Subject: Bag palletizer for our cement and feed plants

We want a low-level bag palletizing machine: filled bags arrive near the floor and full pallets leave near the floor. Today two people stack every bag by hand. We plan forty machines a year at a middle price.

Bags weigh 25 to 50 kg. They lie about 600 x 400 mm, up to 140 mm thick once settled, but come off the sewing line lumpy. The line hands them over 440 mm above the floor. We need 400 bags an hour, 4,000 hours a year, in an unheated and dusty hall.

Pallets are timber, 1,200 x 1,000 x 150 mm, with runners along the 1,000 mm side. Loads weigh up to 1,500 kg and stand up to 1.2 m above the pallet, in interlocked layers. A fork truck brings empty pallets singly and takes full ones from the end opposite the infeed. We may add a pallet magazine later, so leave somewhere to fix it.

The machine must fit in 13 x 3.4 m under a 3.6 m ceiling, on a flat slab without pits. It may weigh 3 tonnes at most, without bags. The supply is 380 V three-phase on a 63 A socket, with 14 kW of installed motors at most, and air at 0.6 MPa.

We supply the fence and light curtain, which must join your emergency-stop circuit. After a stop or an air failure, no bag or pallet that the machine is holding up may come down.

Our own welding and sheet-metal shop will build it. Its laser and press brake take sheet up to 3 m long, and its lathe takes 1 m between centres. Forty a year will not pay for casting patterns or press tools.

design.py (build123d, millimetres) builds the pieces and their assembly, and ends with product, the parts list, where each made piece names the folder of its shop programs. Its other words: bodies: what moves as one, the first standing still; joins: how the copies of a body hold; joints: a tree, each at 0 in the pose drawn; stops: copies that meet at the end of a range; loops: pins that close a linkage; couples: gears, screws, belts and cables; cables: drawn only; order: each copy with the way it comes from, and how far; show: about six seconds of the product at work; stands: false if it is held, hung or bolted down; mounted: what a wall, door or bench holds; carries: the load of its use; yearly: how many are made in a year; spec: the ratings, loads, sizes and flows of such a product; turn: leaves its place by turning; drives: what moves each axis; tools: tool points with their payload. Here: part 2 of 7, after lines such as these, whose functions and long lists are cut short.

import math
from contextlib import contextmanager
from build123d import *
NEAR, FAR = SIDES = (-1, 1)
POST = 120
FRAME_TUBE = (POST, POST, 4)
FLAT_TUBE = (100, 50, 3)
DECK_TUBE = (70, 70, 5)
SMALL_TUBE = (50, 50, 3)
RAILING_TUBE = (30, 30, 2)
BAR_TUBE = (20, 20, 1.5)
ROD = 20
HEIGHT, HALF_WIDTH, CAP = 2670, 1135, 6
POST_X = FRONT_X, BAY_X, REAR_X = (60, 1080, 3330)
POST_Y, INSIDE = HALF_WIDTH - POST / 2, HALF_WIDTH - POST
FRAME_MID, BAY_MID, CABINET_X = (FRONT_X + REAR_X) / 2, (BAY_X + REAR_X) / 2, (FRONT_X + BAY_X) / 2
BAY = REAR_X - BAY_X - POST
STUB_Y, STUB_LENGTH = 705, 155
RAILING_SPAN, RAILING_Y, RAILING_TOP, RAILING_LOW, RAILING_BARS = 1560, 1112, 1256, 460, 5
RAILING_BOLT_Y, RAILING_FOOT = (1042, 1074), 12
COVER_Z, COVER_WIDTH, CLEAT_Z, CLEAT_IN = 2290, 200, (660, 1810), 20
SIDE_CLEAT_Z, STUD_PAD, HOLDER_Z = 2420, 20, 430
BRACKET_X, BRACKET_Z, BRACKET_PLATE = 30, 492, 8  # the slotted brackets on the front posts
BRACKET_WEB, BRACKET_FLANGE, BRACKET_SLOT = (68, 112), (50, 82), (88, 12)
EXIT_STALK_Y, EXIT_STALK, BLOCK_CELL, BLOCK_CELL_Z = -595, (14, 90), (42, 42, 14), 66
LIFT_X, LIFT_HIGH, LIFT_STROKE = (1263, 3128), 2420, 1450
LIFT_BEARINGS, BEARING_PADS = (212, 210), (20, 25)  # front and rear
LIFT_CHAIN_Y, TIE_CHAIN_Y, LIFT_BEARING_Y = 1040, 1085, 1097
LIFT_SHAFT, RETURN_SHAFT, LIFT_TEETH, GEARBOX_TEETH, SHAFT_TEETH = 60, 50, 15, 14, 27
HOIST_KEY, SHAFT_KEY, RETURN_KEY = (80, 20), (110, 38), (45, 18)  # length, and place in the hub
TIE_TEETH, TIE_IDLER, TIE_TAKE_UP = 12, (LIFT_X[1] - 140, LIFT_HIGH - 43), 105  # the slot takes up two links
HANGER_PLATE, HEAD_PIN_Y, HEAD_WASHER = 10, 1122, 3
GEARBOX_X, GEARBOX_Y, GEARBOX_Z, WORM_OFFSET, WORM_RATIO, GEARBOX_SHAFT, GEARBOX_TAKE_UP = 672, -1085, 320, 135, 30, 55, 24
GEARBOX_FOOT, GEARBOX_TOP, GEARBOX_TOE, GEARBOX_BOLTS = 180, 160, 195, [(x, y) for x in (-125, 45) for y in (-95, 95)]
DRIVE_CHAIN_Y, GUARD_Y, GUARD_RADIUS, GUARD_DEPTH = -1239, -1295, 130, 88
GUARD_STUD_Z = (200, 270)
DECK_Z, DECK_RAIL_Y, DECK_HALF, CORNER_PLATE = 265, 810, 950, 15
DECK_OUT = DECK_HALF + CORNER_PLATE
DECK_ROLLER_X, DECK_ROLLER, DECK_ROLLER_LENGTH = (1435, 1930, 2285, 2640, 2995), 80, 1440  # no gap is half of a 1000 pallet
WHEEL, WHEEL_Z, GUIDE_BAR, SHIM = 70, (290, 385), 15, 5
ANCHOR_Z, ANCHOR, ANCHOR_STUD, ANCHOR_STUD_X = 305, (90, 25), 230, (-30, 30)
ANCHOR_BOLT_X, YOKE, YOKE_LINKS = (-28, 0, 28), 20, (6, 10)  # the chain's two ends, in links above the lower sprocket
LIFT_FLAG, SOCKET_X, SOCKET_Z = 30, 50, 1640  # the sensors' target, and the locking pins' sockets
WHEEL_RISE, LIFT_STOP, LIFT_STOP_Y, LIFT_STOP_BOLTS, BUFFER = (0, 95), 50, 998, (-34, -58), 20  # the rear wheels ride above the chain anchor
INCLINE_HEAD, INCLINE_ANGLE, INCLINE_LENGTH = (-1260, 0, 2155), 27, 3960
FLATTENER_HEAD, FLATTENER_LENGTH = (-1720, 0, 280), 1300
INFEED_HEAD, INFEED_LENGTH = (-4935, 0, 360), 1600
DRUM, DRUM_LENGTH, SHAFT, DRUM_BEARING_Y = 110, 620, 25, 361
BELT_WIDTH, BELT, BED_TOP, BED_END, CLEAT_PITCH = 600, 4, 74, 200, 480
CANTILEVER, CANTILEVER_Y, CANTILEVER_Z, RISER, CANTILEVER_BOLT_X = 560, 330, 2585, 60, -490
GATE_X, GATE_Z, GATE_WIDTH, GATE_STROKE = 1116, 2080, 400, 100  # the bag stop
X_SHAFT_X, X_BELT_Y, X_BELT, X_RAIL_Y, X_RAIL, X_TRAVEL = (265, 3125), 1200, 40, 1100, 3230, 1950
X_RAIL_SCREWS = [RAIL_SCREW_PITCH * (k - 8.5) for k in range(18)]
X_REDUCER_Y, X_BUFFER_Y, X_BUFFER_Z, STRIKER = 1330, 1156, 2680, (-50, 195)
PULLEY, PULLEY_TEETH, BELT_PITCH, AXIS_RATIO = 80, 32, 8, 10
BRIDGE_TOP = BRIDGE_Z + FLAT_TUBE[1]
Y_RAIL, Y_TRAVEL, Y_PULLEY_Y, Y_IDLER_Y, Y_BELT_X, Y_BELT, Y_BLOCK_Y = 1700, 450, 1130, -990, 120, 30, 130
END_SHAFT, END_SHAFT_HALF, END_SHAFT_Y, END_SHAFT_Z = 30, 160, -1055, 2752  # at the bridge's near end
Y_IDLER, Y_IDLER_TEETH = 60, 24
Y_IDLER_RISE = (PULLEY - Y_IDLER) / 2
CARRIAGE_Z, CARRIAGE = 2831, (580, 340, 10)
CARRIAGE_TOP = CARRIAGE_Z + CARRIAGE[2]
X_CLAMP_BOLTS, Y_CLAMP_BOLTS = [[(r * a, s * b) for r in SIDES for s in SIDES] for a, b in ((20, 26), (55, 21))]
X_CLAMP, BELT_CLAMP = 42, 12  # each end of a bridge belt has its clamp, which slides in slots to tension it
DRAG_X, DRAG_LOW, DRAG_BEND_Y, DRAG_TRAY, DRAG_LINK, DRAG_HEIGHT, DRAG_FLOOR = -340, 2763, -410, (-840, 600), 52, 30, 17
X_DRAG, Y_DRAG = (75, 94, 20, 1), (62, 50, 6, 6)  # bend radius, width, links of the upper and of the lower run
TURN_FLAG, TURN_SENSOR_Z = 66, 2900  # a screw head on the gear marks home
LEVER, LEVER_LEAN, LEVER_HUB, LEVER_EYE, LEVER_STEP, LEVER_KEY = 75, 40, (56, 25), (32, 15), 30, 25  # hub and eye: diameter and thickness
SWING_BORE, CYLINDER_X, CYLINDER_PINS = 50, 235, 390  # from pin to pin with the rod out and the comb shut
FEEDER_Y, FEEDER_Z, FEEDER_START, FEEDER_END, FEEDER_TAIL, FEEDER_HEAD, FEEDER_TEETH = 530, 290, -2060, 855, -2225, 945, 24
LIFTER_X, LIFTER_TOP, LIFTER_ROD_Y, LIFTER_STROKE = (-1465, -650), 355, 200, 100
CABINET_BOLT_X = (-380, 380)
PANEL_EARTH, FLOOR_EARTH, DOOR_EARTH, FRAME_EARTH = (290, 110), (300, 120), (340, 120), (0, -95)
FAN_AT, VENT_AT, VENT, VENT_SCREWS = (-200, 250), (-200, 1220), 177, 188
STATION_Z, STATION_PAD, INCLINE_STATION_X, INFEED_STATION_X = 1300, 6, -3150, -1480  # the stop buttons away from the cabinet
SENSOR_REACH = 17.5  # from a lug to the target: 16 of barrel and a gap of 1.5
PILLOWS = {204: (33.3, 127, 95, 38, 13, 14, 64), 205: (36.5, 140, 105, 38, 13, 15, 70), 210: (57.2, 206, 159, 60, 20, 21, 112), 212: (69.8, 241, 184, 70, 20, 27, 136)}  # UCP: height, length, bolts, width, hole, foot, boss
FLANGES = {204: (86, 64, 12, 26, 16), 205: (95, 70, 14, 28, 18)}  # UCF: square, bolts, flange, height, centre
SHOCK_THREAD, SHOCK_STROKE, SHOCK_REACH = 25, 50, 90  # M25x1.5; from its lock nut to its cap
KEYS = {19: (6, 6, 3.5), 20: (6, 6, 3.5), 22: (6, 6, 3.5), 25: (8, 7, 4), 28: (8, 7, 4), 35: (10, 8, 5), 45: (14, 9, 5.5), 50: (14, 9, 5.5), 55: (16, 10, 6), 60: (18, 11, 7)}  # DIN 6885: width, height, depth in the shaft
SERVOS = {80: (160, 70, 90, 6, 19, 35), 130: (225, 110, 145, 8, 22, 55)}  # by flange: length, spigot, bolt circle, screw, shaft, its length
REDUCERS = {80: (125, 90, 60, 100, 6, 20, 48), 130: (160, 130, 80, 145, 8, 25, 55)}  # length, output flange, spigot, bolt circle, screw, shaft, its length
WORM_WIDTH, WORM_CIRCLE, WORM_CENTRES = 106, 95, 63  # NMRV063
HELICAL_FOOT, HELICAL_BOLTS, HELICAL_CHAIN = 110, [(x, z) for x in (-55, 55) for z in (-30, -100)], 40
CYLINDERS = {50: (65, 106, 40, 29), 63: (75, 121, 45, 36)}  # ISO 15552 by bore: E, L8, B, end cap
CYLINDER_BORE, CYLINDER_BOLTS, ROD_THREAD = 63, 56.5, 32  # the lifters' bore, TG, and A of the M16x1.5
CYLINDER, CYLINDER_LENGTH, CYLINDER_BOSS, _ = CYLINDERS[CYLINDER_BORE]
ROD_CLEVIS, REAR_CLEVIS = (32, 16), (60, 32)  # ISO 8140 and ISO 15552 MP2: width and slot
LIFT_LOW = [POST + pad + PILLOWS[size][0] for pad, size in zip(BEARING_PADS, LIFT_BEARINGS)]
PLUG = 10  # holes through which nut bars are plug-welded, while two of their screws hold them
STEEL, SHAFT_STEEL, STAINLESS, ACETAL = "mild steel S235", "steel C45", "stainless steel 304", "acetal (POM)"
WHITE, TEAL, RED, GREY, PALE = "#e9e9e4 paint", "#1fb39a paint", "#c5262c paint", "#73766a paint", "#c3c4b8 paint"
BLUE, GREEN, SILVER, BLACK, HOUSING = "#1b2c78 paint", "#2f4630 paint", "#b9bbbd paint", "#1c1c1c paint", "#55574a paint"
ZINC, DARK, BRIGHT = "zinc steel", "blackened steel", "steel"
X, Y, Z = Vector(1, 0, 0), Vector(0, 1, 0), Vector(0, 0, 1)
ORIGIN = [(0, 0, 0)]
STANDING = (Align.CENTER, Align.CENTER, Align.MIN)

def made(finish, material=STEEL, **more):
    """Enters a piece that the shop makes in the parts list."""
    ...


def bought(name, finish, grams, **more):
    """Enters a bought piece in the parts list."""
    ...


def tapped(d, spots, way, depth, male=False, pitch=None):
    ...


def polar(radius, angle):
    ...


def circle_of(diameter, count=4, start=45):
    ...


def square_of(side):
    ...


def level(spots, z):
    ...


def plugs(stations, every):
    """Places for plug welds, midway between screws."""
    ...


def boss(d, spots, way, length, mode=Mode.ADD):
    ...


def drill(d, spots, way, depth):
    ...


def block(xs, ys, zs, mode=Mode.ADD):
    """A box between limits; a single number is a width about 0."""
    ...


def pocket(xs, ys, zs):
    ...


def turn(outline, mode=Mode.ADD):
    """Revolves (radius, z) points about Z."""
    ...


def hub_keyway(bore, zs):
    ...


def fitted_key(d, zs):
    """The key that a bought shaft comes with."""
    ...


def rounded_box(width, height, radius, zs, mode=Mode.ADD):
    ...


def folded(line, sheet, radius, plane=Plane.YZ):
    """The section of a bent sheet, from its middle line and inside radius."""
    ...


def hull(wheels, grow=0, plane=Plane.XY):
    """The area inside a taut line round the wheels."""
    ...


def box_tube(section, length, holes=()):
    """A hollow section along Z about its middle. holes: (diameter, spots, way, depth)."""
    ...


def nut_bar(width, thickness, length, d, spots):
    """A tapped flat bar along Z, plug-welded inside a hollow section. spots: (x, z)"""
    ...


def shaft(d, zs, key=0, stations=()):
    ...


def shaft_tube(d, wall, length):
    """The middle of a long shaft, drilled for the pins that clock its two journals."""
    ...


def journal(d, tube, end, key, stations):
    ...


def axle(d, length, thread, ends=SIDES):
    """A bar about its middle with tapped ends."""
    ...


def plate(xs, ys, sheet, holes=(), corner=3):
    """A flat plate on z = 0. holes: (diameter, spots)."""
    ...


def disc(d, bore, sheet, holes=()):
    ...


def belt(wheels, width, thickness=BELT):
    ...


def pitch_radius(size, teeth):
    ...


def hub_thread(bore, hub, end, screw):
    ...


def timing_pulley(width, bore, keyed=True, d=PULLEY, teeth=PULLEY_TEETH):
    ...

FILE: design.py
@bought("timing pulley HTD 8M 32 teeth for a 40 belt, bore 25 with keyway", DARK, 620, threads=hub_thread(25, PULLEY, 7, 6))
def make_bridge_pulley():
    return timing_pulley(X_BELT, SHAFT)


@bought("timing pulley HTD 8M 32 teeth for a 30 belt, bore 20 with keyway", DARK, 500, threads=hub_thread(20, PULLEY, 7, 6))
def make_carriage_pulley():
    return timing_pulley(Y_BELT, ROD)


@bought("idler timing pulley HTD 8M 24 teeth with ball bearings, bore 20", DARK, 380)
def make_carriage_idler():
    return timing_pulley(Y_BELT, ROD + 0.1, False, Y_IDLER, Y_IDLER_TEETH)


@bought("polyurethane timing belt HTD 8M, 40 wide, steel cords", "#dcded2 plastic", 1600, material="TPU")
def make_bridge_belt():
    return belt([(0, 0, PULLEY / 2), (X_SHAFT_X[1] - X_SHAFT_X[0], 0, PULLEY / 2)], X_BELT)  # open between its two clamps; drawn endless


@bought("polyurethane timing belt HTD 8M, 30 wide, steel cords", "#dcded2 plastic", 930, material="TPU")
def make_carriage_belt():
    wheels = [(END_SHAFT_Y, END_SHAFT_Z - CARRIAGE_Z, Y_IDLER / 2), (Y_PULLEY_Y, 0, PULLEY / 2), (Y_IDLER_Y, Y_IDLER_RISE, Y_IDLER / 2)]
    return belt(wheels, Y_BELT)  # its ends meet under the clamp; drawn endless


def belt_clamp(length, width, belt_width, d, holes):
    """Its lands bear on z = 0 at both sides of the belt; its teeth and the belt's are left out"""
    with BuildPart() as clamp:
        block(length, width, (-BELT_CLAMP, 0))
        pocket(length, belt_width + 1, (-BELT, 0))
        drill(d, holes, -Z, BELT_CLAMP)
    return clamp.part


@bought("toothed clamp plate HTD 8M for a 40 belt, tapped M6", "aluminium", 120, threads=tapped(6, level(X_CLAMP_BOLTS, 0), -Z, BELT_CLAMP))
def make_bridge_belt_clamp():
    return belt_clamp(70, 70, X_BELT, 6, X_CLAMP_BOLTS)


@bought("toothed clamp plate HTD 8M for a 30 belt, long", "aluminium", 220)
def make_carriage_belt_clamp():
    return belt_clamp(140, 60, Y_BELT, 6.6, Y_CLAMP_BOLTS)


def conveyor_belt(length):
    """Round both drums and up over the slider bed. The take-ups stretch its fabric plies by 0.3 %."""
    return belt([(0, 0, DRUM / 2), (-BED_END, BED_TOP - 50, 50), (BED_END - length, BED_TOP - 50, 50), (-length, 0, DRUM / 2)], BELT_WIDTH)


@bought("rubber conveyor belt 600 x 4, rough top with cleats, spliced endless", "#27583c plastic", 24000, material="rubber")
def make_incline_belt():
    with BuildPart() as cleated:
        add(conveyor_belt(INCLINE_LENGTH))
        with Locations((-INCLINE_LENGTH / 2, BED_TOP + BELT)), GridLocations(CLEAT_PITCH, 0, 8, 1):
            block(10, (0, 6), BELT_WIDTH)
    return cleated.part


@bought("rubber conveyor belt 600 x 4, spliced endless, 2950 long", "#3c6650 plastic", 8500, material="rubber")
def make_flattener_belt():
    return conveyor_belt(FLATTENER_LENGTH)


@bought("rubber conveyor belt 600 x 4, spliced endless, 3550 long", "#4f6a58 plastic", 10200, material="rubber")
def make_infeed_belt():
    return conveyor_belt(INFEED_LENGTH)


# ---------------------------------------------------------------- motors, gearboxes and cylinders

def induction_motor(face, d, length):
    """Finned frame, fan cowl and terminal box (on the face's +Y), behind that face."""
    with BuildSketch(face) as frame:
        Circle(d / 2 - 12)
        with PolarLocations(d / 2 - 9, 28):
            Rectangle(14, 4)
    extrude(frame.sketch, -0.6 * length)
    with BuildPart(mode=Mode.PRIVATE) as cowl:
        boss(d, [(0, 0, -length)], Z, 0.42 * length)
        fillet(cowl.edges().sort_by(Axis.Z)[0], d / 8)
        with Locations((0, 0, -length)), GridLocations(d / 8, d / 8, 4, 4):
            Box(d / 11, d / 11, 8, mode=Mode.SUBTRACT)
    add(face.location * cowl.part)
    with BuildSketch(Plane(face.from_local_coords((0, d / 2 - 20, -0.32 * length)), x_dir=face.x_dir, z_dir=face.y_dir)) as terminals:
        RectangleRounded(0.55 * d, 0.55 * d, 8)
    extrude(terminals.sketch, 62)


def output_seat(d, z, way):
    """Room in a gear case for its output shaft and wheel, from the face at z inward."""
    drill(d + 0.1, [(0, 0, z)], way, 70)
    drill(2 * d + 0.1, [Vector(0, 0, z) + way * 34.95], way, 25.1)


def output_shaft(d, length):
    with BuildPart() as output:
        turn([(0, -68), (d / 2, -68), (d / 2, -60), (d, -60), (d, -35), (d / 2, -35), (d / 2, length - 1), (d / 2 - 1, length), (0, length)])
        fitted_key(d, (12, length - 3))
    return output.part


# The motor's diameter, length and flange; the side of the output on which the worm lies, and the side of the terminal box
WORM_MOTORS = {"Incline": (175, 275, 165, 1, 1), "Flattener": (140, 220, 120, -1, 1), "Shaker": (150, 245, 140, -1, -1), "Pick": (160, 260, 200, 1, -1)}


def worm_gearmotor(d, length, flange, hand, box):
    """The output face on z = 0; the motor points to -X, above the output or (hand -1) below it."""
    middle, worm = -WORM_WIDTH / 2, hand * WORM_CENTRES
    with BuildPart() as case:
        with BuildSketch(Plane.XY.offset(-6)):
            with Locations((0, hand * 18)):
                RectangleRounded(132, 168, 16)
        extrude(amount=12 - WORM_WIDTH)
        for y in (-64, 100):
            with Locations((0, hand * y, middle)), GridLocations(18, 0, 5, 1):
                Box(10, 10, 70, mode=Mode.SUBTRACT)
        boss(112, ORIGIN, -Z, WORM_WIDTH)
        boss(70, [(72, worm, middle)], -X, 170)
        boss(flange, [(-95, worm, middle)], -X, 20)
        induction_motor(Plane((-115, worm, middle), x_dir=Z * -box, z_dir=X), d, length)
        output_seat(SHAFT, 0, -Z)
        drill(8, level(circle_of(WORM_CIRCLE, 8), 0), -Z, 16)
    return case.part


def helical_gearmotor():
    """The output face on z = 0, the foot toward -Y."""
    with BuildPart() as case:
        turn([(0, 0), (40, 0), (45, -10), (72, -15), (78, -120), (78, -135), (0, -135)])
        block(140, (-HELICAL_FOOT, 20 - HELICAL_FOOT), (-115, -15))
        block(80, (-HELICAL_FOOT, -40), (-110, -20))
        induction_motor(Plane.XY.offset(-135), 160, 250)
        output_seat(SHAFT, 0, -Z)
        drill(10, [(x, -HELICAL_FOOT, z) for x, z in HELICAL_BOLTS], Y, 20)
    return case.part


WORM_THREADS = tapped(8, level(circle_of(WORM_CIRCLE, 8), 0), -Z, 16)
HELICAL_THREADS = tapped(10, [(x, -HELICAL_FOOT, z) for x, z in HELICAL_BOLTS], Y, 20)
INCLINE_DRIVE = "worm gear motor NMRV063 15:1, 380 V 1.5 kW"
FLATTENER_DRIVE = "worm gear motor NMRV063 15:1, 380 V 0.75 kW"  # the infeed belt has the same one
SHAKER_DRIVE = "worm gear motor NMRV063 10:1, 380 V 0.75 kW"
PICK_DRIVE = "worm gear motor NMRV063 10:1 with B5 flange, 380 V 0.75 kW"
PALLET_DRIVE = "helical gear motor 40:1, foot mounted, 380 V 0.75 kW"


@bought(INCLINE_DRIVE, SILVER, 20500, threads=WORM_THREADS)
def make_incline_gearmotor():
    return worm_gearmotor(*WORM_MOTORS["Incline"])


@bought(INCLINE_DRIVE, BRIGHT, 750)
def make_incline_output():
    return output_shaft(SHAFT, 50)


@bought(FLATTENER_DRIVE, SILVER, 14500, threads=WORM_THREADS)
def make_flattener_gearmotor():
    return worm_gearmotor(*WORM_MOTORS["Flattener"])


@bought(FLATTENER_DRIVE, BRIGHT, 750)
def make_flattener_output():
    return output_shaft(SHAFT, 50)


@bought(SHAKER_DRIVE, SILVER, 15500, threads=WORM_THREADS)
def make_shaker_gearmotor():
    return worm_gearmotor(*WORM_MOTORS["Shaker"])


@bought(SHAKER_DRIVE, BRIGHT, 750)
def make_shaker_output():
    return output_shaft(SHAFT, 50)


@bought(PICK_DRIVE, BLUE, 16000, threads=WORM_THREADS)
def make_pick_gearmotor():
    return worm_gearmotor(*WORM_MOTORS["Pick"])


@bought(PICK_DRIVE, BRIGHT, 750)
def make_pick_output():
    return output_shaft(SHAFT, 80)


@bought(PALLET_DRIVE, BLUE, 19000, threads=HELICAL_THREADS)
def make_pallet_gearmotor():
    return helical_gearmotor()


@bought(PALLET_DRIVE, BRIGHT, 750)
def make_pallet_output():
    return output_shaft(SHAFT, 50)


LIFT_REDUCER = "worm gearbox size 135, 30:1, 4 kW, cast iron, input flange IEC 112 B5"
LIFT_MOTOR = "brake motor IEC 112M B5, four poles, 380 V 4 kW, spring-applied brake 40 N m"
MOTOR_BOLTS = circle_of(215)  # IEC 112 B5: flange 250, spigot 180, shaft 28 x 60


@bought(LIFT_REDUCER, GREEN, 60000, threads=tapped(12, [(WORM_OFFSET + x, y, GEARBOX_TOP) for x, y in MOTOR_BOLTS], -Z, 16))
def make_lift_gearbox():
    """About its output axis, which lies along Y; the worm stands upright."""
    with BuildPart() as case:
        with BuildSketch(Plane.XZ):
            with Locations((-5, -20)):
                RectangleRounded(270, 290, 20)
        extrude(amount=68, both=True)
        block((-150, GEARBOX_TOE), 230, (-GEARBOX_FOOT, 22 - GEARBOX_FOOT))
        with Locations(*[(-122, 0, z) for z in range(-125, 100, 42)]):
            Box(56, 152, 14)  # cooling ribs
        block((-150, -130), 14, (-125, 85))
        boss(180, [(0, -78, 0)], Y, 156)
        boss(95, [(0, -105, 0)], Y, 210)
        boss(14, [(x, -85, z) for x, z in circle_of(145, 6, 0)], Y, 170)
        boss(110, [(WORM_OFFSET, 0, -160)], Z, 290)
        with Locations((WORM_OFFSET, 0, GEARBOX_TOP - 46)):
            Cone(55, 96, 30, align=STANDING)
        boss(250, [(WORM_OFFSET, 0, GEARBOX_TOP)], -Z, 16)
        boss(28, [(-85, 0, 120)], Z, 20)  # oil plug
        boss(26, [(-135, 0, -20)], -X, 22)  # sight glass
        top = [(WORM_OFFSET, 0, GEARBOX_TOP)]
        drill(180, top, -Z, 5)
        drill(45.1, top, -Z, 280)
        drill(60.1, [(WORM_OFFSET, 0, -50.05)], Z, 100.1)
        drill(GEARBOX_SHAFT + 0.1, [(0, -105, 0)], Y, 190)
        drill(211, [(0, -20.05, 0)], Y, 40.1)
        drill(18, level(GEARBOX_BOLTS, -GEARBOX_FOOT), Z, 22)
        drill(12, [(WORM_OFFSET + x, y, GEARBOX_TOP) for x, y in MOTOR_BOLTS], -Z, 16)
    return case.part


@bought(LIFT_REDUCER, BRIGHT, 15000)
def make_lift_output():
    with BuildPart() as output:
        boss(GEARBOX_SHAFT, [(0, 0, -80)], Z, 260)
        boss(209.9, [(0, 0, -20)], Z, 40)
        fitted_key(GEARBOX_SHAFT, (108, 176))
    return output.part


@bought(LIFT_REDUCER, BRIGHT, 3500)
def make_lift_worm():
    with BuildPart() as worm:
        boss(45, [(0, 0, 8)], Z, 268)
        boss(60, [(0, 0, GEARBOX_TOP - 50)], Z, 100)
        drill(28, ORIGIN, Z, 64)
        hub_keyway(28, (0, 64))
    return worm.part


@bought(LIFT_MOTOR, BLUE, 37000)
def make_lift_motor():
    with BuildPart() as motor:
        boss(250, ORIGIN, -Z, 14)
        boss(180, ORIGIN, Z, 4)
        boss(165, ORIGIN, -Z, 50)
        induction_motor(Plane.XY.offset(-48), 205, 352)
        drill(14.5, level(MOTOR_BOLTS, 0), -Z, 14)
        drill(28.1, [(0, 0, 4)], -Z, 330)
        drill(100.6, [(0, 0, -79.95)], -Z, 140.1)
    return motor.part


@bought(LIFT_MOTOR, BRIGHT, 10000)
def make_lift_rotor():
    with BuildPart() as rotor:
        boss(28, [(0, 0, 60)], -Z, 380)
        boss(100, [(0, 0, -80)], -Z, 140)
        fitted_key(28, (10, 56))
    return rotor.part


def servo_case(flange):
    length, spigot, bolts, screw, d, _ = SERVOS[flange]
    with BuildPart() as case:
        rounded_box(flange, flange, 6, (35 - length, 0))
        with Locations(*level(square_of(flange), -10)):
            Box(*[flange - bolts / math.sqrt(2) + 2.2 * screw] * 2, length, align=(Align.CENTER, Align.CENTER, Align.MAX), mode=Mode.SUBTRACT)
        boss(0.85 * flange, [(0, 0, -length)], Z, 35)  # encoder cap
        boss(spigot, ORIGIN, Z, 3)
        boss(22, [(0, 0, 18 - length), (0, 0, 60 - length)], Y, flange / 2 + 22)  # encoder and power sockets
        drill(1.1 * screw, level(circle_of(bolts), 0), -Z, 10)
        drill(d + 0.1, [(0, 0, 3)], -Z, length - 20)
        drill(flange / 2 + 0.6, [(0, 0, -24.95)], -Z, 70.1)
    return case.part


def servo_rotor(flange):
    length, *_, d, stub = SERVOS[flange]
    with BuildPart() as rotor:
        boss(d, [(0, 0, stub)], -Z, stub + length - 26)
        boss(flange / 2, [(0, 0, -25)], -Z, 70)
        fitted_key(d, (8, stub - 2))
    return rotor.part


def reducer_case(flange):
    length, square, spigot, bolts, screw, d, _ = REDUCERS[flange]
    _, motor_spigot, motor_bolts, motor_screw, *_ = SERVOS[flange]
    with BuildPart() as case:
        rounded_box(square, square, 8, (-14, 0))
        boss(square - 14, ORIGIN, -Z, length)
        rounded_box(flange, flange, 6, (-length, 30 - length))
        boss(spigot, ORIGIN, Z, 3)
        output_seat(d, 0, -Z)
        drill(d + 0.1, ORIGIN, Z, 3)
        drill(motor_spigot, [(0, 0, -length)], Z, 4)
        drill(36.1, [(0, 0, -length)], Z, length - 68)
        drill(46.1, [(0, 0, 19.95 - length)], Z, 12.1)
        drill(screw, level(circle_of(bolts), 0), -Z, 18)
        drill(motor_screw, level(circle_of(motor_bolts), -length), Z, 18)
    return case.part


def reducer_input(flange):
    """The sun shaft, from the motor's face at z = 0."""
    *_, d, stub = SERVOS[flange]
    with BuildPart() as sun:
        boss(36, [(0, 0, 5)], Z, REDUCERS[flange][0] - 73.1)
        boss(46, [(0, 0, 20)], Z, 12)
        drill(d, ORIGIN, Z, stub + 2)
        hub_keyway(d, (0, stub + 2))
    return sun.part


def reducer_threads(flange):
    length, _, _, bolts, screw, *_ = REDUCERS[flange]
    return tapped(screw, level(circle_of(bolts), 0), -Z, 18) + tapped(SERVOS[flange][3], level(circle_of(SERVOS[flange][2]), -length), Z, 18)


LARGE_SERVO = "AC servo motor, flange 130, 1.5 kW 4.8 N m 3000 rpm, absolute encoder, spring-applied brake 12 N m"
SMALL_SERVO = "AC servo motor, flange 80, 0.75 kW 2.4 N m 3000 rpm, absolute encoder"
BRIDGE_REDUCER, CARRIAGE_REDUCER, TURN_REDUCER = "planetary reducer size 120, 10:1", "planetary reducer size 80, 10:1", "planetary reducer size 80, 16:1"


@bought(LARGE_SERVO, BLACK, 7200)
def make_large_servo():
    return servo_case(130)


@bought(LARGE_SERVO, BRIGHT, 2000)
def make_large_rotor():
    return servo_rotor(130)


@bought(SMALL_SERVO, SILVER, 2100)
def make_small_servo():
    return servo_case(80)


@bought(SMALL_SERVO, BRIGHT, 800)
def make_small_rotor():
    return servo_rotor(80)


@bought(BRIDGE_REDUCER, "aluminium", 5200, threads=reducer_threads(130))
def make_bridge_reducer():
    return reducer_case(130)


@bought(BRIDGE_REDUCER, BRIGHT, 600)
def make_bridge_sun():
    return reducer_input(130)


@bought(BRIDGE_REDUCER, BRIGHT, 750)
def make_bridge_output():
    return output_shaft(*REDUCERS[130][-2:])


@bought(CARRIAGE_REDUCER, "aluminium", 1900, threads=reducer_threads(80))
def make_carriage_reducer():
    return reducer_case(80)


@bought(CARRIAGE_REDUCER, BRIGHT, 350)
def make_carriage_sun():
    return reducer_input(80)


@bought(CARRIAGE_REDUCER, BRIGHT, 550)
def make_carriage_output():
    return output_shaft(*REDUCERS[80][-2:])


@bought(TURN_REDUCER, "aluminium", 2300, threads=reducer_threads(80))
def make_turn_reducer():
    return reducer_case(80)


@bought(TURN_REDUCER, BRIGHT, 350)
def make_turn_sun():
    return reducer_input(80)


@bought(TURN_REDUCER, BRIGHT, 550)
def make_turn_output():
    return output_shaft(*REDUCERS[80][-2:])


def cylinder_barrel(bore, z, stroke):
    """An ISO 15552 barrel from z upward, with its ports on +Y."""
    square, dead, nose, cap = CYLINDERS[bore]
    length = dead + stroke
    rounded_box(square - 5, square - 5, 16, (z, z + length))
    for start in (z, z + length - cap):
        rounded_box(square, square, 8, (start, start + cap))
        boss(16, [(0, 0, start + cap / 2)], Y, square / 2 + 14)
    boss(nose, [(0, 0, z + length)], Z, 28)
    drill(bore, [(0, 0, z + 40)], Z, length - 80)
    drill(ROD + 0.1, [(0, 0, z + 40)], Z, length)


def piston(bore, z, end):
    boss(bore - 0.1, [(0, 0, z + 40)], Z, CYLINDERS[bore][1] - 80)
    boss(ROD, [(0, 0, z + 40)], Z, end - z - 40)


def clevis(z, zs, bore, width, slot):
    block(width, 2 * bore, zs)
    pocket(slot, 2 * bore, (z - 48, z + 17))
    drill(bore, [(-width / 2, 0, z)], X, width)


SWING_CYLINDER = "air cylinder ISO 15552, bore 50, stroke 75, with rear clevis MP2, rod clevis, throttles, pilot check valves and reed switches"
SWING_BACK, SWING_PIVOT = 27, 12  # MP2: FL and CD
LIFTER_CYLINDER = "air cylinder ISO 15552, bore 63, stroke 100, rod extended by 40, with rod lock nut, throttles, pilot check valves and reed switches"
PRESS_CYLINDER = "guided air cylinder, bore 32, stroke 100, with reed switches"
PRESS_SCREWS = [(y, z) for y in (-22, 22) for z in (40, 40 + GATE_STROKE)]
SLIDE_SCREWS = [(x, y) for x in (-14, 14) for y in (-22, 22)]
LIFTER_FACE = FEEDER_Z - FLAT_TUBE[1]
LIFTER_SHOULDER = 37 + 40  # WH, and the extension
ROD_PAD_Z = LIFTER_TOP - 4 - STUD_PAD

@bought(SWING_CYLINDER, "#55585a paint", 2100)
def make_swing_cylinder():
    square = CYLINDERS[SWING_BORE][0]
    with BuildPart() as barrel:
        cylinder_barrel(SWING_BORE, SWING_BACK, LEVER)
        rounded_box(square, square, 8, (SWING_BACK - 10, SWING_BACK))
        clevis(0, (-SWING_PIVOT, SWING_BACK), SWING_PIVOT, *REAR_CLEVIS)
    return barrel.part


@bought(SWING_CYLINDER, "chrome", 900)
def make_swing_rod():
    with BuildPart() as rod:
        piston(SWING_BORE, SWING_BACK + LEVER, CYLINDER_PINS - 64)
        clevis(CYLINDER_PINS, (CYLINDER_PINS - 64, CYLINDER_PINS + 16), 16, *ROD_CLEVIS)
    return rod.part


@bought(LIFTER_CYLINDER, "aluminium", 2000, threads=tapped(8, level(square_of(CYLINDER_BOLTS), 0), -Z, 18))
def make_lifter_cylinder():
    with BuildPart() as barrel:
        cylinder_barrel(CYLINDER_BORE, -CYLINDER_LENGTH - LIFTER_STROKE, LIFTER_STROKE)
        drill(8, level(square_of(CYLINDER_BOLTS), 0), -Z, 18)
    return barrel.part


@bought(LIFTER_CYLINDER, "chrome", 800, threads=tapped(16, [(0, 0, LIFTER_SHOULDER)], Z, ROD_THREAD, male=True, pitch=1.5))
def make_lifter_rod():
    with BuildPart() as rod:
        piston(CYLINDER_BORE, -CYLINDER_LENGTH - LIFTER_STROKE, LIFTER_SHOULDER)
        boss(16, [(0, 0, LIFTER_SHOULDER)], Z, ROD_THREAD)
        with BuildSketch(Plane.XY.offset(ROD_PAD_Z - LIFTER_FACE)):
            RegularPolygon(12, 6, major_radius=False)
        extrude(amount=-8)  # the lock nut that it comes with
    return rod.part


@bought(PRESS_CYLINDER, "aluminium", 1900)
def make_press_cylinder():
    with BuildPart() as barrel:
        rounded_box(48, 112, 4, (14, 74 + GATE_STROKE))
        drill(16.1, [(0, y, 14) for y in (-40, 40)], Z, 60 + GATE_STROKE)
        drill(16.1, [(0, 0, 14)], Z, 40)
        drill(32, [(0, 0, 50)], Z, GATE_STROKE + 14)
        drill(6.6, [(-24, y, z) for y, z in PRESS_SCREWS], X, 48)
        drill(11, [(-24, y, z) for y, z in PRESS_SCREWS], X, 7)
    return barrel.part


@bought(PRESS_CYLINDER, "chrome", 950, threads=tapped(6, level(SLIDE_SCREWS, 0), Z, 12))
def make_press_slide():
    with BuildPart() as slide:
        rounded_box(44, 110, 4, (0, 12))
        boss(16, [(0, y, 12) for y in (-40, 0, 40)], Z, 50 + GATE_STROKE)
        boss(31.9, [(0, 0, 50 + GATE_STROKE)], Z, 14)
        drill(6, level(SLIDE_SCREWS, 0), Z, 12)
    return slide.part


# ---------------------------------------------------------------- sensors, air and controls

def barrel_sensor():
    with BuildPart() as sensor:
        boss(12, [(0, 0, -22)], Z, 50)
        with BuildSketch():
            RegularPolygon(8.5, 6, major_radius=False)
        extrude(amount=4)
    return sensor.part


SENSOR_THREAD = tapped(12, ORIGIN, -Z, 22, male=True, pitch=1)


@bought("inductive proximity sensor M12, 24 V PNP, with plug", "chrome", 40, threads=SENSOR_THREAD)
def make_proximity_sensor():
    return barrel_sensor()


@bought("diffuse photocell sensor M12, 24 V PNP, with plug", "chrome", 40, threads=SENSOR_THREAD)
def make_photocell():
    return barrel_sensor()


BLOCK_CELL_SCREWS, BLOCK_CELL_PLUG = [(s * 13, BLOCK_CELL_Z - 12) for s in SIDES], (80, 12, 8)


@bought("long-range diffuse photocell sensor in a block housing, 24 V PNP, with angled plug", "black plastic", 110)
def make_block_photocell():
    """Its back on z = 0, above the foot of its plate."""
    width, height, depth = BLOCK_CELL
    reach, low, middle = BLOCK_CELL_PLUG
    with BuildPart() as cell:
        with BuildSketch(), Locations((0, BLOCK_CELL_Z)):
            RectangleRounded(width, height, 8)
        extrude(amount=depth)
        boss(20, [(0, BLOCK_CELL_Z + 6, depth)], Z, 3)  # lens
        boss(10, [(10, BLOCK_CELL_Z, middle)], -Y, BLOCK_CELL_Z - low)
        boss(15, [BLOCK_CELL_PLUG], -X, reach)
        drill(5.5, level(BLOCK_CELL_SCREWS, 0), Z, depth)
    return cell.part


@bought("warning beacon, red, 24 V 5 W, M16 stud", "#c8202a plastic", 450, threads=tapped(16, ORIGIN, -Z, 18, male=True))
def make_beacon():
    with BuildPart() as beacon:
        boss(95, ORIGIN, Z, 150)
        fillet(beacon.edges().sort_by(Axis.Z)[-1], 28)
        boss(105, ORIGIN, Z, 45)
        boss(16, ORIGIN, -Z, 18)
    return beacon.part


def drag_screws(radius, width, upper, _):
    return [(DRAG_LINK * (upper - 0.5), radius - DRAG_HEIGHT / 2, s * (width / 2 - 5)) for s in SIDES]


def drag_chain(radius, width, upper, lower):
    """About its bend."""
    far, half = DRAG_LINK * (upper + 3), DRAG_HEIGHT / 2
    path = [(0, 0, radius), (far, 0, radius)]
    joints = [Location((DRAG_LINK * k, s * radius), 90) for s, links in zip(SIDES, (lower, upper)) for k in range(1, links)] + [Location(polar(radius, a), a) for a in range(90, 271, 45)]
    with BuildPart() as chain:
        with BuildSketch():
            add(hull(path, half))
            add(hull(path, -half), mode=Mode.SUBTRACT)
        extrude(amount=width / 2, both=True)
        with BuildSketch():
            add(hull(path, half - 3))
            add(hull(path, 3 - half), mode=Mode.SUBTRACT)
            with Locations(*joints):
                Rectangle(36, 24)
        extrude(amount=width / 2 - 9, both=True, mode=Mode.SUBTRACT)
        for s, links in zip(SIDES, (lower, upper)):
            pocket((DRAG_LINK * links, 2 * far), (0, s * 2 * radius), 2 * width)
        with Locations(*[joint * Pos(0, 0, s * width / 2) for joint in joints for s in SIDES]):
            Box(36, 2, 3, mode=Mode.SUBTRACT)
            Cylinder(7, 3)
        drill(5, drag_screws(radius, width, upper, lower), Y, 18)
    return chain.part


def foot_screws(width):
    return [(0, s * (width / 2 + 6.5), 0) for s in SIDES]


@bought("cable drag chain 30 x 50, bend radius 62", "black plastic", 800, threads=tapped(5, drag_screws(*Y_DRAG), Y, 18))
def make_drag_chain():
    return drag_chain(*Y_DRAG)


@bought("fixed end bracket for one side of a drag chain 30 high", "black plastic", 12, threads=tapped(5, ORIGIN, Z, 15))
def make_drag_foot():
    with BuildPart() as foot:
        block(30, 9, (0, DRAG_HEIGHT))
        fillet(foot.edges().filter_by(Axis.Y).group_by(Axis.Z)[-1], 12)
        drill(5, ORIGIN, Z, 15)
    return foot.part


@bought("cable drag chain 30 x 94, bend radius 75", "black plastic", 1800, threads=tapped(5, drag_screws(*X_DRAG), Y, 18))
def make_bridge_drag_chain():
    return drag_chain(*X_DRAG)


def device(width, height, depth, modules=1):
    """A control device on z = 0, with a screw ear at top and bottom and a groove between its modules."""
    with BuildPart() as case:
        block(width, height, (0, depth))
        block(min(width, 40), height + 36, (0, 3))
        for end in SIDES:
            pocket(width, (end * (height / 2 - 12), end * height / 2), (0.7 * depth, depth))
        for k in range(1, modules):
            pocket((width * (k / modules - 0.5) - 0.5, width * (k / modules - 0.5) + 0.5), height, (depth - 4, depth))
        drill(5.5, [(0, end * (height / 2 + 10), 0) for end in SIDES], Z, 3)
    return case.part


# Width, height, depth and modules
DEVICES = {"Breaker row": (380, 90, 75, 8), "Power supply": (65, 125, 115, 1), "Controller": (220, 90, 85, 4), "Safety relay": (45, 100, 115, 2), "Main contactor": (55, 90, 100, 1),
           "Large servo drive": (90, 180, 185, 1), "Small servo drive": (60, 170, 170, 1), "Lift inverter": (140, 240, 170, 1), "Motor starter row": (315, 170, 120, 7),
           "Terminal row": (640, 55, 45, 32), "Valve bank": (110, 50, 55, 4), "Pick inverter": (72, 142, 130, 1), "Stop station": (68, 68, 52, 1)}


@bought("main circuit breaker 380 V 63 A with seven branch breakers on 35 mm rail", "light grey plastic", 2600)
def make_breaker_row():
    return device(*DEVICES["Breaker row"])


@bought("power supply 380 V to 24 V 10 A", "aluminium", 1000)
def make_power_supply():
    return device(*DEVICES["Power supply"])


@bought("PLC 24 V, 32 inputs, 24 outputs, three servo axes", "dark grey plastic", 900)
def make_controller():
    return device(*DEVICES["Controller"])


@bought("two-channel safety relay 24 V, monitored reset, three instant and two delayed contacts", "yellow plastic", 250)
def make_safety_relay():
    return device(*DEVICES["Safety relay"])


@bought("contactor 380 V 65 A with mirror contact, coil 24 V", "light grey plastic", 900)
def make_main_contactor():
    return device(*DEVICES["Main contactor"])


@bought("servo driver 380 V 1.5 kW, 5.4 A, 14 A peak, safe torque off", "black plastic", 2000)
def make_large_servo_drive():
    return device(*DEVICES["Large servo drive"])


@bought("servo driver 380 V 0.75 kW, 3.5 A, 8.5 A peak, safe torque off", "black plastic", 1400)
def make_small_servo_drive():
    return device(*DEVICES["Small servo drive"])


@bought("frequency inverter 380 V 5.5 kW 13 A with brake output and braking resistor", "dark grey plastic", 3800)
def make_lift_inverter():
    return device(*DEVICES["Lift inverter"])


@bought("frequency inverter 380 V 0.75 kW 2.5 A with braking resistor", "dark grey plastic", 1100)
def make_pick_inverter():
    return device(*DEVICES["Pick inverter"])


@bought("seven starters 380 V 4 A with overload relays, coils 24 V, on 35 mm rail", "light grey plastic", 4200)
def make_motor_starter_row():
    return device(*DEVICES["Motor starter row"])


@bought("terminal blocks 2.5 to 16 mm2 with earth terminals on 35 mm rail", "grey plastic", 1300)
def make_terminal_row():
    return device(*DEVICES["Terminal row"])


@bought("bank of 5/3 exhaust-centre solenoid air valves 24 V, 0.8 MPa", "aluminium", 700)
def make_valve_bank():
    return device(*DEVICES["Valve bank"])


REGULATOR_SCREWS, DUMP_VALVE = (-73, 41), (-62, -30)


@bought("air filter regulator G1/2 with gauge and 24 V solenoid dump and soft-start valve, 0.8 MPa", "dark grey plastic", 1200)
def make_filter_regulator():
    with BuildPart() as regulator:
        block(60, 50, (0, 64))
        block((REGULATOR_SCREWS[0] - 9, REGULATOR_SCREWS[1] + 9), 30, (0, 3))
        boss(46, [(0, 0, 34)], -Y, 120)
        boss(38, [(0, 0, 34)], Y, 70)
        boss(42, [(0, 0, 64)], Z, 20)
        block(DUMP_VALVE, 50, (14, 54))
        with Locations((sum(DUMP_VALVE) / 2, 0, 34)):
            block(24, (25, 60), 24)  # coil
            boss(18, ORIGIN, -Y, 60)  # silencer
        drill(5.5, [(x, 0, 0) for x in REGULATOR_SCREWS], Z, 3)
    return regulator.part


SCREEN_SCREWS = [(x, y) for x in (-128, 128) for y in (-90, 90)]


@bought("touch screen 10 inch, 24 V 8 W", "black plastic", 1100, threads=tapped(5, level(SCREEN_SCREWS, 0), Z, 9))
def make_touch_screen():
    with BuildPart() as screen:
        rounded_box(275, 210, 8, (0, 11))
        pocket(220, 135, (10, 11))
        block(238, 168, (-36, 0))
        drill(5, level(SCREEN_SCREWS, 0), Z, 9)
    return screen.part


def louvre(depth):
    """For the usual cut-out of 177 square"""
    with BuildPart() as grille:
        rounded_box(204, 204, 6, (0, 5))
        block(VENT - 1, VENT - 1, (-depth, 0))
        with Locations((0, 0, 5)), GridLocations(0, 16, 1, 10):
            Box(160, 8, 24, mode=Mode.SUBTRACT)
        drill(5.5, square_of(VENT_SCREWS), Z, 5)
    return grille.part


@bought("cabinet filter fan 24 V 8 W, 105 m3/h", "light grey plastic", 800)
def make_filter_fan():
    return louvre(90)


@bought("cabinet outlet filter 204 x 204", "light grey plastic", 250)
def make_outlet_filter():
    return louvre(24)


@bought("emergency stop button 22 mm, two break contacts", "red plastic", 80, threads=tapped(22, ORIGIN, -Z, 14, male=True, pitch=1))
def make_stop_button():
    with BuildPart() as button:
        turn([(0, -45), (10, -45), (10, -14), (11, -14), (11, 0), (15, 0), (15, 16), (20, 18), (20, 28), (0, 32)])
    return button.part


@bought("emergency stop button in a box, two break contacts, IP65", "red plastic", 190)
def make_stop_station():
    depth = DEVICES["Stop station"][2]
    with BuildPart() as station:
        add(device(*DEVICES["Stop station"]))
        turn([(0, depth), (15, depth), (15, depth + 16), (20, depth + 18), (20, depth + 28), (0, depth + 32)])
    return station.part


@bought("reset push button 22 mm, one make contact", "blue plastic", 50, threads=tapped(22, ORIGIN, -Z, 14, male=True, pitch=1))
def make_reset_button():
    with BuildPart() as button:
        turn([(0, -45), (10, -45), (10, -14), (11, -14), (11, 0), (15, 0), (15, 10), (11, 10), (11, 12), (0, 12)])
    return button.part


ISOLATOR_CUT, ISOLATOR_SCREWS, ISOLATOR_DEPTH = 52, 68, 75


@bought("door-mounted main isolator switch 380 V 63 A, padlockable handle, shrouded terminals", "red plastic", 380)
def make_main_isolator():
    with BuildPart() as switch:
        rounded_box(88, 88, 6, (0, 5))
        block(ISOLATOR_CUT - 1, ISOLATOR_CUT - 1, (-ISOLATOR_DEPTH, 0))
        boss(66, ORIGIN, Z, 16)
        block(14, 70, (16, 34))
        drill(8, [(-7, 24, 25)], X, 14)  # for the padlock
        drill(5.5, square_of(ISOLATOR_SCREWS), Z, 5)
    return switch.part


@bought("mains plug IEC 60309, 380 V 63 A, three phases, neutral and earth", "red plastic", 650)
def make_mains_plug():
    with BuildPart() as plug:
        turn([(0, 0), (22, 0), (24, 45), (50, 100), (50, 170), (35, 170), (35, 237), (31, 237), (31, 172), (0, 172)])
        boss(8, level(circle_of(36.5, 5, 90), 172), Z, 60)
    return plug.part


@bought("quick coupler plug for a 12 air hose, series 26", "brass", 35)
def make_hose_plug():
    with BuildPart() as plug:
        turn([(3.6, 0), (8, 0), (8, 22), (6, 22), (6, 27), (4.7, 28), (4.7, 31), (6, 32), (6, 35), (5, 36), (5, 42), (3.6, 42)])
    return plug.part


@bought("ring nut M22x1", "black plastic", 5, threads=tapped(22, ORIGIN, Z, 7, pitch=1))
def make_button_nut():
    return disc(30, 22, 7)


@bought("shaft lock nut KM8 M40x1.5, self-locking", DARK, 90, threads=tapped(40, ORIGIN, Z, 9, pitch=1.5))
def make_lock_nut():
    with BuildPart() as nut:
        add(disc(58, 40, 9))
        with PolarLocations(29, 4):
            Box(5, 6, 20, mode=Mode.SUBTRACT)
    return nut.part


@bought("set collar DIN 705 A20", ZINC, 50, threads=hub_thread(20, 32, 14, 6))
def make_set_collar():
    with BuildPart() as collar:
        add(disc(32, ROD, 14))
        drill(6, [(0, 0, 7)], Y, 16)
    return collar.part


# ---------------------------------------------------------------- main frame

FACE, WALL = POST / 2, FRAME_TUBE[2]


@made(WHITE)
def make_corner_post():
    return box_tube(FRAME_TUBE, HEIGHT - CAP)


@made(WHITE)
def make_bay_post():
    return box_tube(FRAME_TUBE, HEIGHT - POST)


@made(WHITE)
def make_post_cap():
    return plate(POST, POST, CAP, corner=2 * WALL)


@made(WHITE)
def make_short_base_rail():
    return box_tube(FRAME_TUBE, BAY_X - FRONT_X - POST, [(18, [(0, FACE, -300)], -Y, POST)])  # for an M16 floor anchor


@made(WHITE)
def make_long_base_rail():
    bolts = [(y - POST_Y, FACE, end * RAILING_SPAN / 2) for y in RAILING_BOLT_Y for end in SIDES]
    welds = [(sum(RAILING_BOLT_Y) / 2 - POST_Y, FACE, z) for z in pair([-RAILING_SPAN / 2, RAILING_SPAN / 2], 18)]
    return box_tube(FRAME_TUBE, BAY, [(9, bolts, -Y, WALL), (PLUG, welds, -Y, WALL), (18, [(0, FACE, end * 650) for end in SIDES], -Y, POST)])


@made(WHITE)
def make_railing_nut_bar():
    return nut_bar(60, 8, 60, 8, [(y - sum(RAILING_BOLT_Y) / 2, 0) for y in RAILING_BOLT_Y])


@made(WHITE)
def make_cross_rail():
    return box_tube(FRAME_TUBE, 2 * INSIDE, [(6, [(0, -FACE, 0)], Y, WALL)])


ROOT_BOLTS = [(y, z) for y in (-42, 42) for z in (-36, 36)]


@made(WHITE)
def make_front_top_beam():
    return box_tube(FRAME_TUBE, 2 * INSIDE, [(9, [(-FACE, z, s * CANTILEVER_Y + y) for s in SIDES for y, z in ROOT_BOLTS], X, WALL),
                                             (PLUG, [(-FACE, 0, z) for z in pair([-CANTILEVER_Y, CANTILEVER_Y], 20)], X, WALL)])


@made(WHITE)
def make_top_rail():
    shafts = [x - FRAME_MID for x in X_SHAFT_X]
    return box_tube(FRAME_TUBE, REAR_X - FRONT_X - POST, [
        (36, [(FACE, 0, z) for z in shafts], -X, POST),
        (11, [(FACE, a, z + b) for z in shafts for a, b in square_of(FLANGES[205][1])], -X, WALL),
        *[(d, [(X_RAIL_Y - POST_Y, FACE, z) for z in stations], -Y, WALL) for d, stations in ((6.6, X_RAIL_SCREWS), (PLUG, plugs(X_RAIL_SCREWS, 4)))]])


@made(WHITE)
def make_root_nut_plate():
    return plate(110, 96, 8, [(8, ROOT_BOLTS)])


@made(WHITE)
def make_rail_nut_bar():
    return nut_bar(25, 8, 2 * X_RAIL_SCREWS[-1] + 40, 6, [(0, z) for z in X_RAIL_SCREWS])


@made(WHITE)
def make_bearing_nut_plate():
    return plate(94, 94, 10, [(36, ORIGIN), (10, square_of(FLANGES[205][1]))])


@made(WHITE)
def make_beam_stub():
    return box_tube(FLAT_TUBE, STUB_LENGTH)


@made(WHITE)
def make_cabinet_rail():
    return box_tube(FLAT_TUBE, BAY_X - FRONT_X - POST, [(d, [(0, up * FLAT_TUBE[1] / 2, z) for z in CABINET_BOLT_X], Y * -up, FLAT_TUBE[2]) for d, up in ((11, 1), (26, -1))])  # the wide hole is for the socket


@made(WHITE)
def make_stud_pad():
    return plate(50, 50, STUD_PAD, [(16, ORIGIN)])


def bearing_pad(end):
    _, length, apart, width, *_ = PILLOWS[LIFT_BEARINGS[end]]
    return plate(length, width - 6, BEARING_PADS[end], [(16, [(s * apart / 2, 0) for s in SIDES])])


@made(WHITE)
def make_front_bearing_pad():
    return bearing_pad(0)


@made(WHITE)
def make_bearing_pad():
    return bearing_pad(1)


@made(WHITE)
def make_gearbox_plate():
    """A jack screw pushes the gearbox back in the slots, which tensions its chain."""
    with BuildPart() as base:
        add(plate((-242, GEARBOX_TOE + 5), (-180, 170), 20, corner=8))
        with BuildSketch(), Locations(*[(x - GEARBOX_TAKE_UP / 2 + 3, y) for x, y in GEARBOX_BOLTS]):
            SlotCenterToCenter(GEARBOX_TAKE_UP, 18)
        extrude(amount=20, mode=Mode.SUBTRACT)
    return base.part


GUIDE_Y = INSIDE - 5
LIFT_STOP_Z = {1: WHEEL_Z[0] - WHEEL / 2 - BUFFER, -1: WHEEL_Z[1] + LIFT_STROKE + WHEEL / 2 + BUFFER}  # by the way that the buffer faces


@made(TEAL)
def make_guide_bar():
    with BuildPart() as bar:
        block(GUIDE_BAR, 60, (LIFT_STOP_Z[1] - 75, LIFT_STOP_Z[-1] + 75))
        drill(8, [(-GUIDE_BAR / 2, LIFT_STOP_Y - GUIDE_Y, z + up * off) for up, z in LIFT_STOP_Z.items() for off in LIFT_STOP_BOLTS], X, GUIDE_BAR)
    return bar.part


@made(TEAL)
def make_lift_stop():
    """The buffer's seat on z = 0"""
    with BuildPart() as stop:
        block(LIFT_STOP, 35, (-72, 0))
        drill(8, [((WHEEL - LIFT_STOP) / 2, 0, 0)], -Z, 20)
        drill(9, [(-LIFT_STOP / 2, 0, z) for z in LIFT_STOP_BOLTS], X, LIFT_STOP)
    return stop.part


@made(WHITE)
def make_inner_hanger():
    return plate(100, (-40, 165), HANGER_PLATE, [(30.2, ORIGIN)])


@made(WHITE)
def make_outer_hanger():
    return plate(100, (-40, HEIGHT - POST - LIFT_HIGH), HANGER_PLATE, [(30.2, ORIGIN)])


@made(WHITE)
def make_tie_hanger():
    """The tie chain's idler is set down along its slot"""
    with BuildPart() as hanger:
        add(plate(50, (-TIE_TAKE_UP - 20, HEIGHT - POST - TIE_IDLER[1]), HANGER_PLATE))
        with BuildSketch(), Locations((0, 10 - TIE_TAKE_UP / 2)):
            SlotCenterToCenter(TIE_TAKE_UP + 20, 12.4, rotation=90)
        extrude(amount=HANGER_PLATE, mode=Mode.SUBTRACT)
    return hanger.part


def cleat():
    return plate((-45, 12), 60, 6, [(6, ORIGIN)])


@made(BLACK)
def make_cover_cleat():
    return cleat()


@made(WHITE, folder="cover_cleat")
def make_side_cleat():
    return cleat()


def chain_cover(low):
    return plate((1, COVER_WIDTH), (0, COVER_Z - low), 2, [(6.6, [(CLEAT_IN, z - low) for z in CLEAT_Z])])


COVER_LOW, SHORT_COVER_LOW = 130, 270


@made(TEAL)
def make_chain_cover():
    return chain_cover(COVER_LOW)


@made(TEAL)
def make_short_chain_cover():
    return chain_cover(SHORT_COVER_LOW)


SIDE_COVER_BOLTS = [(s * (BAY / 2 - CLEAT_IN), 0) for s in SIDES] + [(0, HEIGHT - POST - CLEAT_IN - SIDE_CLEAT_Z)]


@made(WHITE)
def make_side_cover():
    return plate(BAY - 2, HEIGHT - POST - COVER_Z - 2, 2, [(6.6, SIDE_COVER_BOLTS)])


TRAY_X, TRAY_TOP, TRAY_WIDTH = (340, 3050), 2630, 115


@made(TEAL)
def make_belt_tray():
    with BuildPart() as tray:
        extrude(folded([(0, -1.5), (TRAY_WIDTH - 1.5, -1.5), (TRAY_WIDTH - 1.5, -24)], 3, 3), (TRAY_X[1] - TRAY_X[0]) / 2, both=True)
    return tray.part


SHOCK_LUG = 12


@made(TEAL, threads=tapped(SHOCK_THREAD, ORIGIN, Z, SHOCK_LUG, pitch=1.5))
def make_buffer_lug():
    return plate(2 * (X_BUFFER_Y - HALF_WIDTH), (TRAY_TOP - X_BUFFER_Z, 24), SHOCK_LUG, [(SHOCK_THREAD, ORIGIN)])


@made(TEAL, threads=tapped(SHOCK_THREAD, ORIGIN, Z, SHOCK_LUG, pitch=1.5))
def make_carriage_stop():
    return plate(50, (BRIDGE_TOP - CARRIAGE_Z - 45, 24), SHOCK_LUG, [(SHOCK_THREAD, ORIGIN)])


@made(TEAL, threads=tapped(12, ORIGIN, Z, 6, pitch=1))
def make_sensor_lug():
    return plate(30, (-30, 15), 6, [(12, ORIGIN)])


@made(GREY, threads=tapped(12, ORIGIN, Z, 6, pitch=1))
def make_turn_sensor_lug():
    return plate(30, (CARRIAGE_TOP - TURN_SENSOR_Z, 15), 6, [(12, ORIGIN)])


@made(WHITE)
def make_bridge_motor_bracket():
    """The reducer's face on z = 0, the leg along -Z to the rear post"""
    _, square, spigot, bolts, *_ = REDUCERS[130]
    with BuildPart() as bracket:
        extrude(folded([(-75, -4), (190, -4), (190, HALF_WIDTH - X_REDUCER_Y)], 8, 10), square / 2, both=True)
        drill(spigot + 3, ORIGIN, -Z, 8)  # wide, to line the reducer up with the shaft
        drill(10, level(circle_of(bolts), 0), -Z, 8)
    return bracket.part


VALVE_PLATE, VALVE_AT, REGULATOR_AT = (885, 1028, 400), (75, 0), (-80, 30)


@made(WHITE)
def make_valve_plate():
    screws = [(VALVE_AT[0], s * (DEVICES["Valve bank"][1] / 2 + 10)) for s in SIDES] + [(REGULATOR_AT[0] - x, REGULATOR_AT[1]) for x in REGULATOR_SCREWS]
    return plate(270, 250, 5, [(5, screws), (6.6, [FRAME_EARTH])])


@made(WHITE)
def make_slotted_bracket_web():
    with BuildPart() as web:
        with BuildSketch():
            Rectangle(*BRACKET_WEB)
            SlotOverall(*BRACKET_SLOT, rotation=90, mode=Mode.SUBTRACT)
        extrude(amount=BRACKET_PLATE)
    return web.part


@made(WHITE)
def make_slotted_bracket_flange():
    return plate(*BRACKET_FLANGE, BRACKET_PLATE)


@made(WHITE)
def make_photocell_stalk():
    """About the foot of its head."""
    width, height = EXIT_STALK
    with BuildPart() as stalk:
        add(plate((-BLOCK_CELL[0] / 2, 45), (0, BLOCK_CELL_Z), 6, [(5, BLOCK_CELL_SCREWS)]))
        block(width, (-height, 0), (0, 6))
    return stalk.part


@made(WHITE)
def make_pin_holder():
    with BuildPart() as holder:
        extrude(folded([(110, 0), (2, 0), (2, 135), (110, 135)], 4, 4), 30, both=True)
        drill(21, [(0, 60, 130)], Z, 10)
    return holder.part


@made(ZINC, SHAFT_STEEL)
def make_locking_pin():
    """For service the two pins go from their holders into the sockets at opposite corners, under the empty, raised deck."""
    return shaft(ROD, (0, 150))


CORNER_Y = DECK_HALF + CORNER_PLATE / 2


@made(WHITE)
def make_pin_socket():
    """About the locking pin, which lies along X under a corner plate"""
    web = INSIDE - CORNER_Y - 3
    with BuildPart() as socket:
        extrude(folded([(-42, -24), (-42, web), (42, web), (42, -24)], 6, 6, Plane.XY), 22, both=True)
        drill(ROD + 1, [(-45, 0, 0)], X, 90)
    return socket.part


@made(WHITE)
def make_station_pad():
    return plate(40, 110, STATION_PAD, [(5, [(0, s * (DEVICES["Stop station"][1] / 2 + 10)) for s in SIDES])])


@made(ZINC)
def make_shim_pack():
    return disc(36, 12.5, SHIM)  # 0 to 10 shims of 1 mm, picked to suit the weldments; drawn as one


@made(RED)
def make_railing_post():
    return box_tube(RAILING_TUBE, RAILING_TOP - RAILING_TUBE[1] - POST - RAILING_FOOT)


@made(RED)
def make_railing_top():
    return box_tube(RAILING_TUBE, RAILING_SPAN + RAILING_TUBE[0])


@made(RED)
def make_railing_bottom():
    return box_tube(RAILING_TUBE, RAILING_SPAN - RAILING_TUBE[0])


@made(RED)
def make_railing_bar():
    return box_tube(BAR_TUBE, RAILING_TOP - RAILING_LOW - 1.5 * RAILING_TUBE[1])


@made(RED)
def make_railing_foot():
    return plate(50, (-86, 20), RAILING_FOOT, [(9, [(0, y - RAILING_Y) for y in (*RAILING_BOLT_Y, RAILING_Y)])])


# ---------------------------------------------------------------- lift and deck

# Lightly loaded long shafts are tubes (diameter, wall, length) with journals pinned and welded in, then straightened
LIFT_TUBE, CROSS_TUBE, FEEDER_SHAFT_TUBE, SOCKET, CLOCK_PIN = (50, 4, 1860), (32, 5, 2000), (32, 5, 760), 60, 6
LIFT_JOURNAL = (RETURN_SHAFT, LIFT_TUBE, LIFT_BEARING_Y + 30)


@bought("keyed shaft, bright C45, 60 h9 with keyway 18 to DIN 6885, cut to length", BRIGHT, 50900, material=SHAFT_STEEL)
def make_lift_shaft():
    """One bar. A full pallet gives it 1070 N m of torque and 1400 N m of bending: 27 and 77 MPa"""
    width, _, depth = KEYS[LIFT_SHAFT]
    ends = (DRIVE_CHAIN_Y - 24, LIFT_BEARING_Y + 33)
    with BuildPart() as bar:
        add(shaft(LIFT_SHAFT, ends))
        pocket((LIFT_SHAFT / 2 - depth, LIFT_SHAFT), width, ends)
    return bar.part


@made(WHITE)
def make_lift_tube():
    return shaft_tube(*LIFT_TUBE)


@made(WHITE)
def make_lift_journal():
    return journal(*LIFT_JOURNAL, RETURN_KEY[0], [LIFT_CHAIN_Y - RETURN_KEY[1]])


GUARD_SPAN = Vector(LIFT_X[0] - GEARBOX_X, LIFT_LOW[0] - GEARBOX_Z)


@made(TEAL)
def make_guard_face():
    with BuildPart() as face:
        extrude(hull([(0, 0, GUARD_RADIUS), (GUARD_SPAN.X, GUARD_SPAN.Y, GUARD_RADIUS)]), 2)
        drill(9, [(BAY_X - GEARBOX_X, z - GEARBOX_Z, 0) for z in GUARD_STUD_Z], Z, 2)
    return face.part


@made(TEAL)
def make_guard_rim():
    """Half of the oval."""
    with BuildPart() as rim:
        with BuildSketch():
            SlotCenterToCenter(GUARD_SPAN.length, 2 * GUARD_RADIUS)
            SlotCenterToCenter(GUARD_SPAN.length, 2 * GUARD_RADIUS - 4, mode=Mode.SUBTRACT)
            split(bisect_by=Plane.YZ)
        extrude(amount=GUARD_DEPTH - 2)
    return rim.part


@made(WHITE)
def make_guard_stud():
    return axle(ROD, -GUARD_Y - 2 - HALF_WIDTH, 8, ends=[FAR])


@made(TEAL)
def make_deck_beam():
    return box_tube(DECK_TUBE, 2 * DECK_HALF)


STRAND = round(pitch_radius("16A", LIFT_TEETH))
DECK_BEAM_X = [x + STRAND for x in LIFT_X]
DECK_MID, DECK_RAIL = sum(DECK_BEAM_X) / 2, LIFT_X[1] - LIFT_X[0] - DECK_TUBE[0]
DECK_BOLTS = [x - DECK_MID + s * PILLOWS[205][2] / 2 for x in DECK_ROLLER_X for s in SIDES]
WHEEL_X = (BAY_X + FACE + GUIDE_BAR + WHEEL / 2 + 0.1, REAR_X - FACE - GUIDE_BAR - WHEEL / 2 - 0.1)


@made(TEAL)
def make_deck_rail():
    return box_tube(DECK_TUBE, DECK_RAIL, [(d, [(0, DECK_TUBE[1] / 2, z) for z in stations], -Y, DECK_TUBE[2]) for d, stations in ((11, DECK_BOLTS), (PLUG, plugs(DECK_BOLTS, 4)))])


@made(TEAL)
def make_deck_nut_bar():
    return nut_bar(30, 10, DECK_RAIL - 20, 10, [(0, z) for z in DECK_BOLTS])


@made(TEAL)
def make_deck_tie():
    return box_tube(SMALL_TUBE, 2 * DECK_RAIL_Y - DECK_TUBE[0])


DECK_LOW = DECK_Z - DECK_TUBE[1] / 2

def corner_plate(end):
    """It closes the deck beam and carries two guide wheels and the chain anchor. The front one's toe is the sensors' target."""
    low, high = [(WHEEL_X[end] - DECK_BEAM_X[end], z + WHEEL_RISE[end] - DECK_Z) for z in WHEEL_Z]
    upper = [(*high, 32), (-35, 85, 10)] if end else [(35, 85, 10), (*high, 22), (*low, 22)]
    with BuildPart() as corner:
        extrude(hull([(-35, -25, 10), (35 + 15 * end, -25, 10), *upper]), CORNER_PLATE)
        if not end:
            block((BAY_X + FACE + SENSOR_REACH - DECK_BEAM_X[0], 0), (DECK_LOW - DECK_Z, DECK_LOW + LIFT_FLAG - DECK_Z), (0, CORNER_PLATE))
            block((low[0] - 22, 0), (DECK_LOW - DECK_Z, low[1]), (0, CORNER_PLATE))
            drill(LIFT_SHAFT + 10, [(-STRAND, LIFT_LOW[0] - DECK_Z)], Z, CORNER_PLATE)
        drill(15 if end else 12.2, [low, high], Z, CORNER_PLATE)  # the rear wheels are set to their bars in wide holes
        drill(13, [(x, ANCHOR_Z + ANCHOR[1] / 2 - DECK_Z) for x in ANCHOR_BOLT_X], Z, CORNER_PLATE)
        drill(15, ORIGIN, Z, CORNER_PLATE)  # vent
    return corner.part


@made(TEAL)
def make_front_corner_plate():
    return corner_plate(0)


@made(TEAL)
def make_rear_corner_plate():
    return corner_plate(1)


YOKE_WIDTH = 56


@made(TEAL)
def make_chain_anchor():
    """About the chain, which passes through it. It is bolted to a corner plate, and two studs stand in it."""
    width, thickness = ANCHOR
    with BuildPart() as anchor:
        add(plate(width, (DECK_OUT - LIFT_CHAIN_Y, 34), thickness, [(12, [(x, 0) for x in ANCHOR_STUD_X])]))
        rounded_box(29, 38, 3, (0, thickness), Mode.SUBTRACT)
        drill(12, [(x, DECK_OUT - LIFT_CHAIN_Y, thickness / 2) for x in ANCHOR_BOLT_X], Y, 34)
    return anchor.part


@made(ZINC)
def make_chain_yoke():
    """Pinned to one end of a lift chain, and set on the studs by nuts: the upper yoke levels the deck, the lower one tensions the chain."""
    with BuildPart() as yoke:
        add(plate(ANCHOR[0], YOKE_WIDTH, YOKE, [(13, [(x, 0) for x in ANCHOR_STUD_X])]))
        rounded_box(29, 33, 2, (0, YOKE), Mode.SUBTRACT)
        for d, out in ((8.2, Y), (8, -Y)):  # the pin is a screw of class 12.9
            drill(d, [(0, 0, YOKE / 2)], out, YOKE_WIDTH / 2)
    return yoke.part
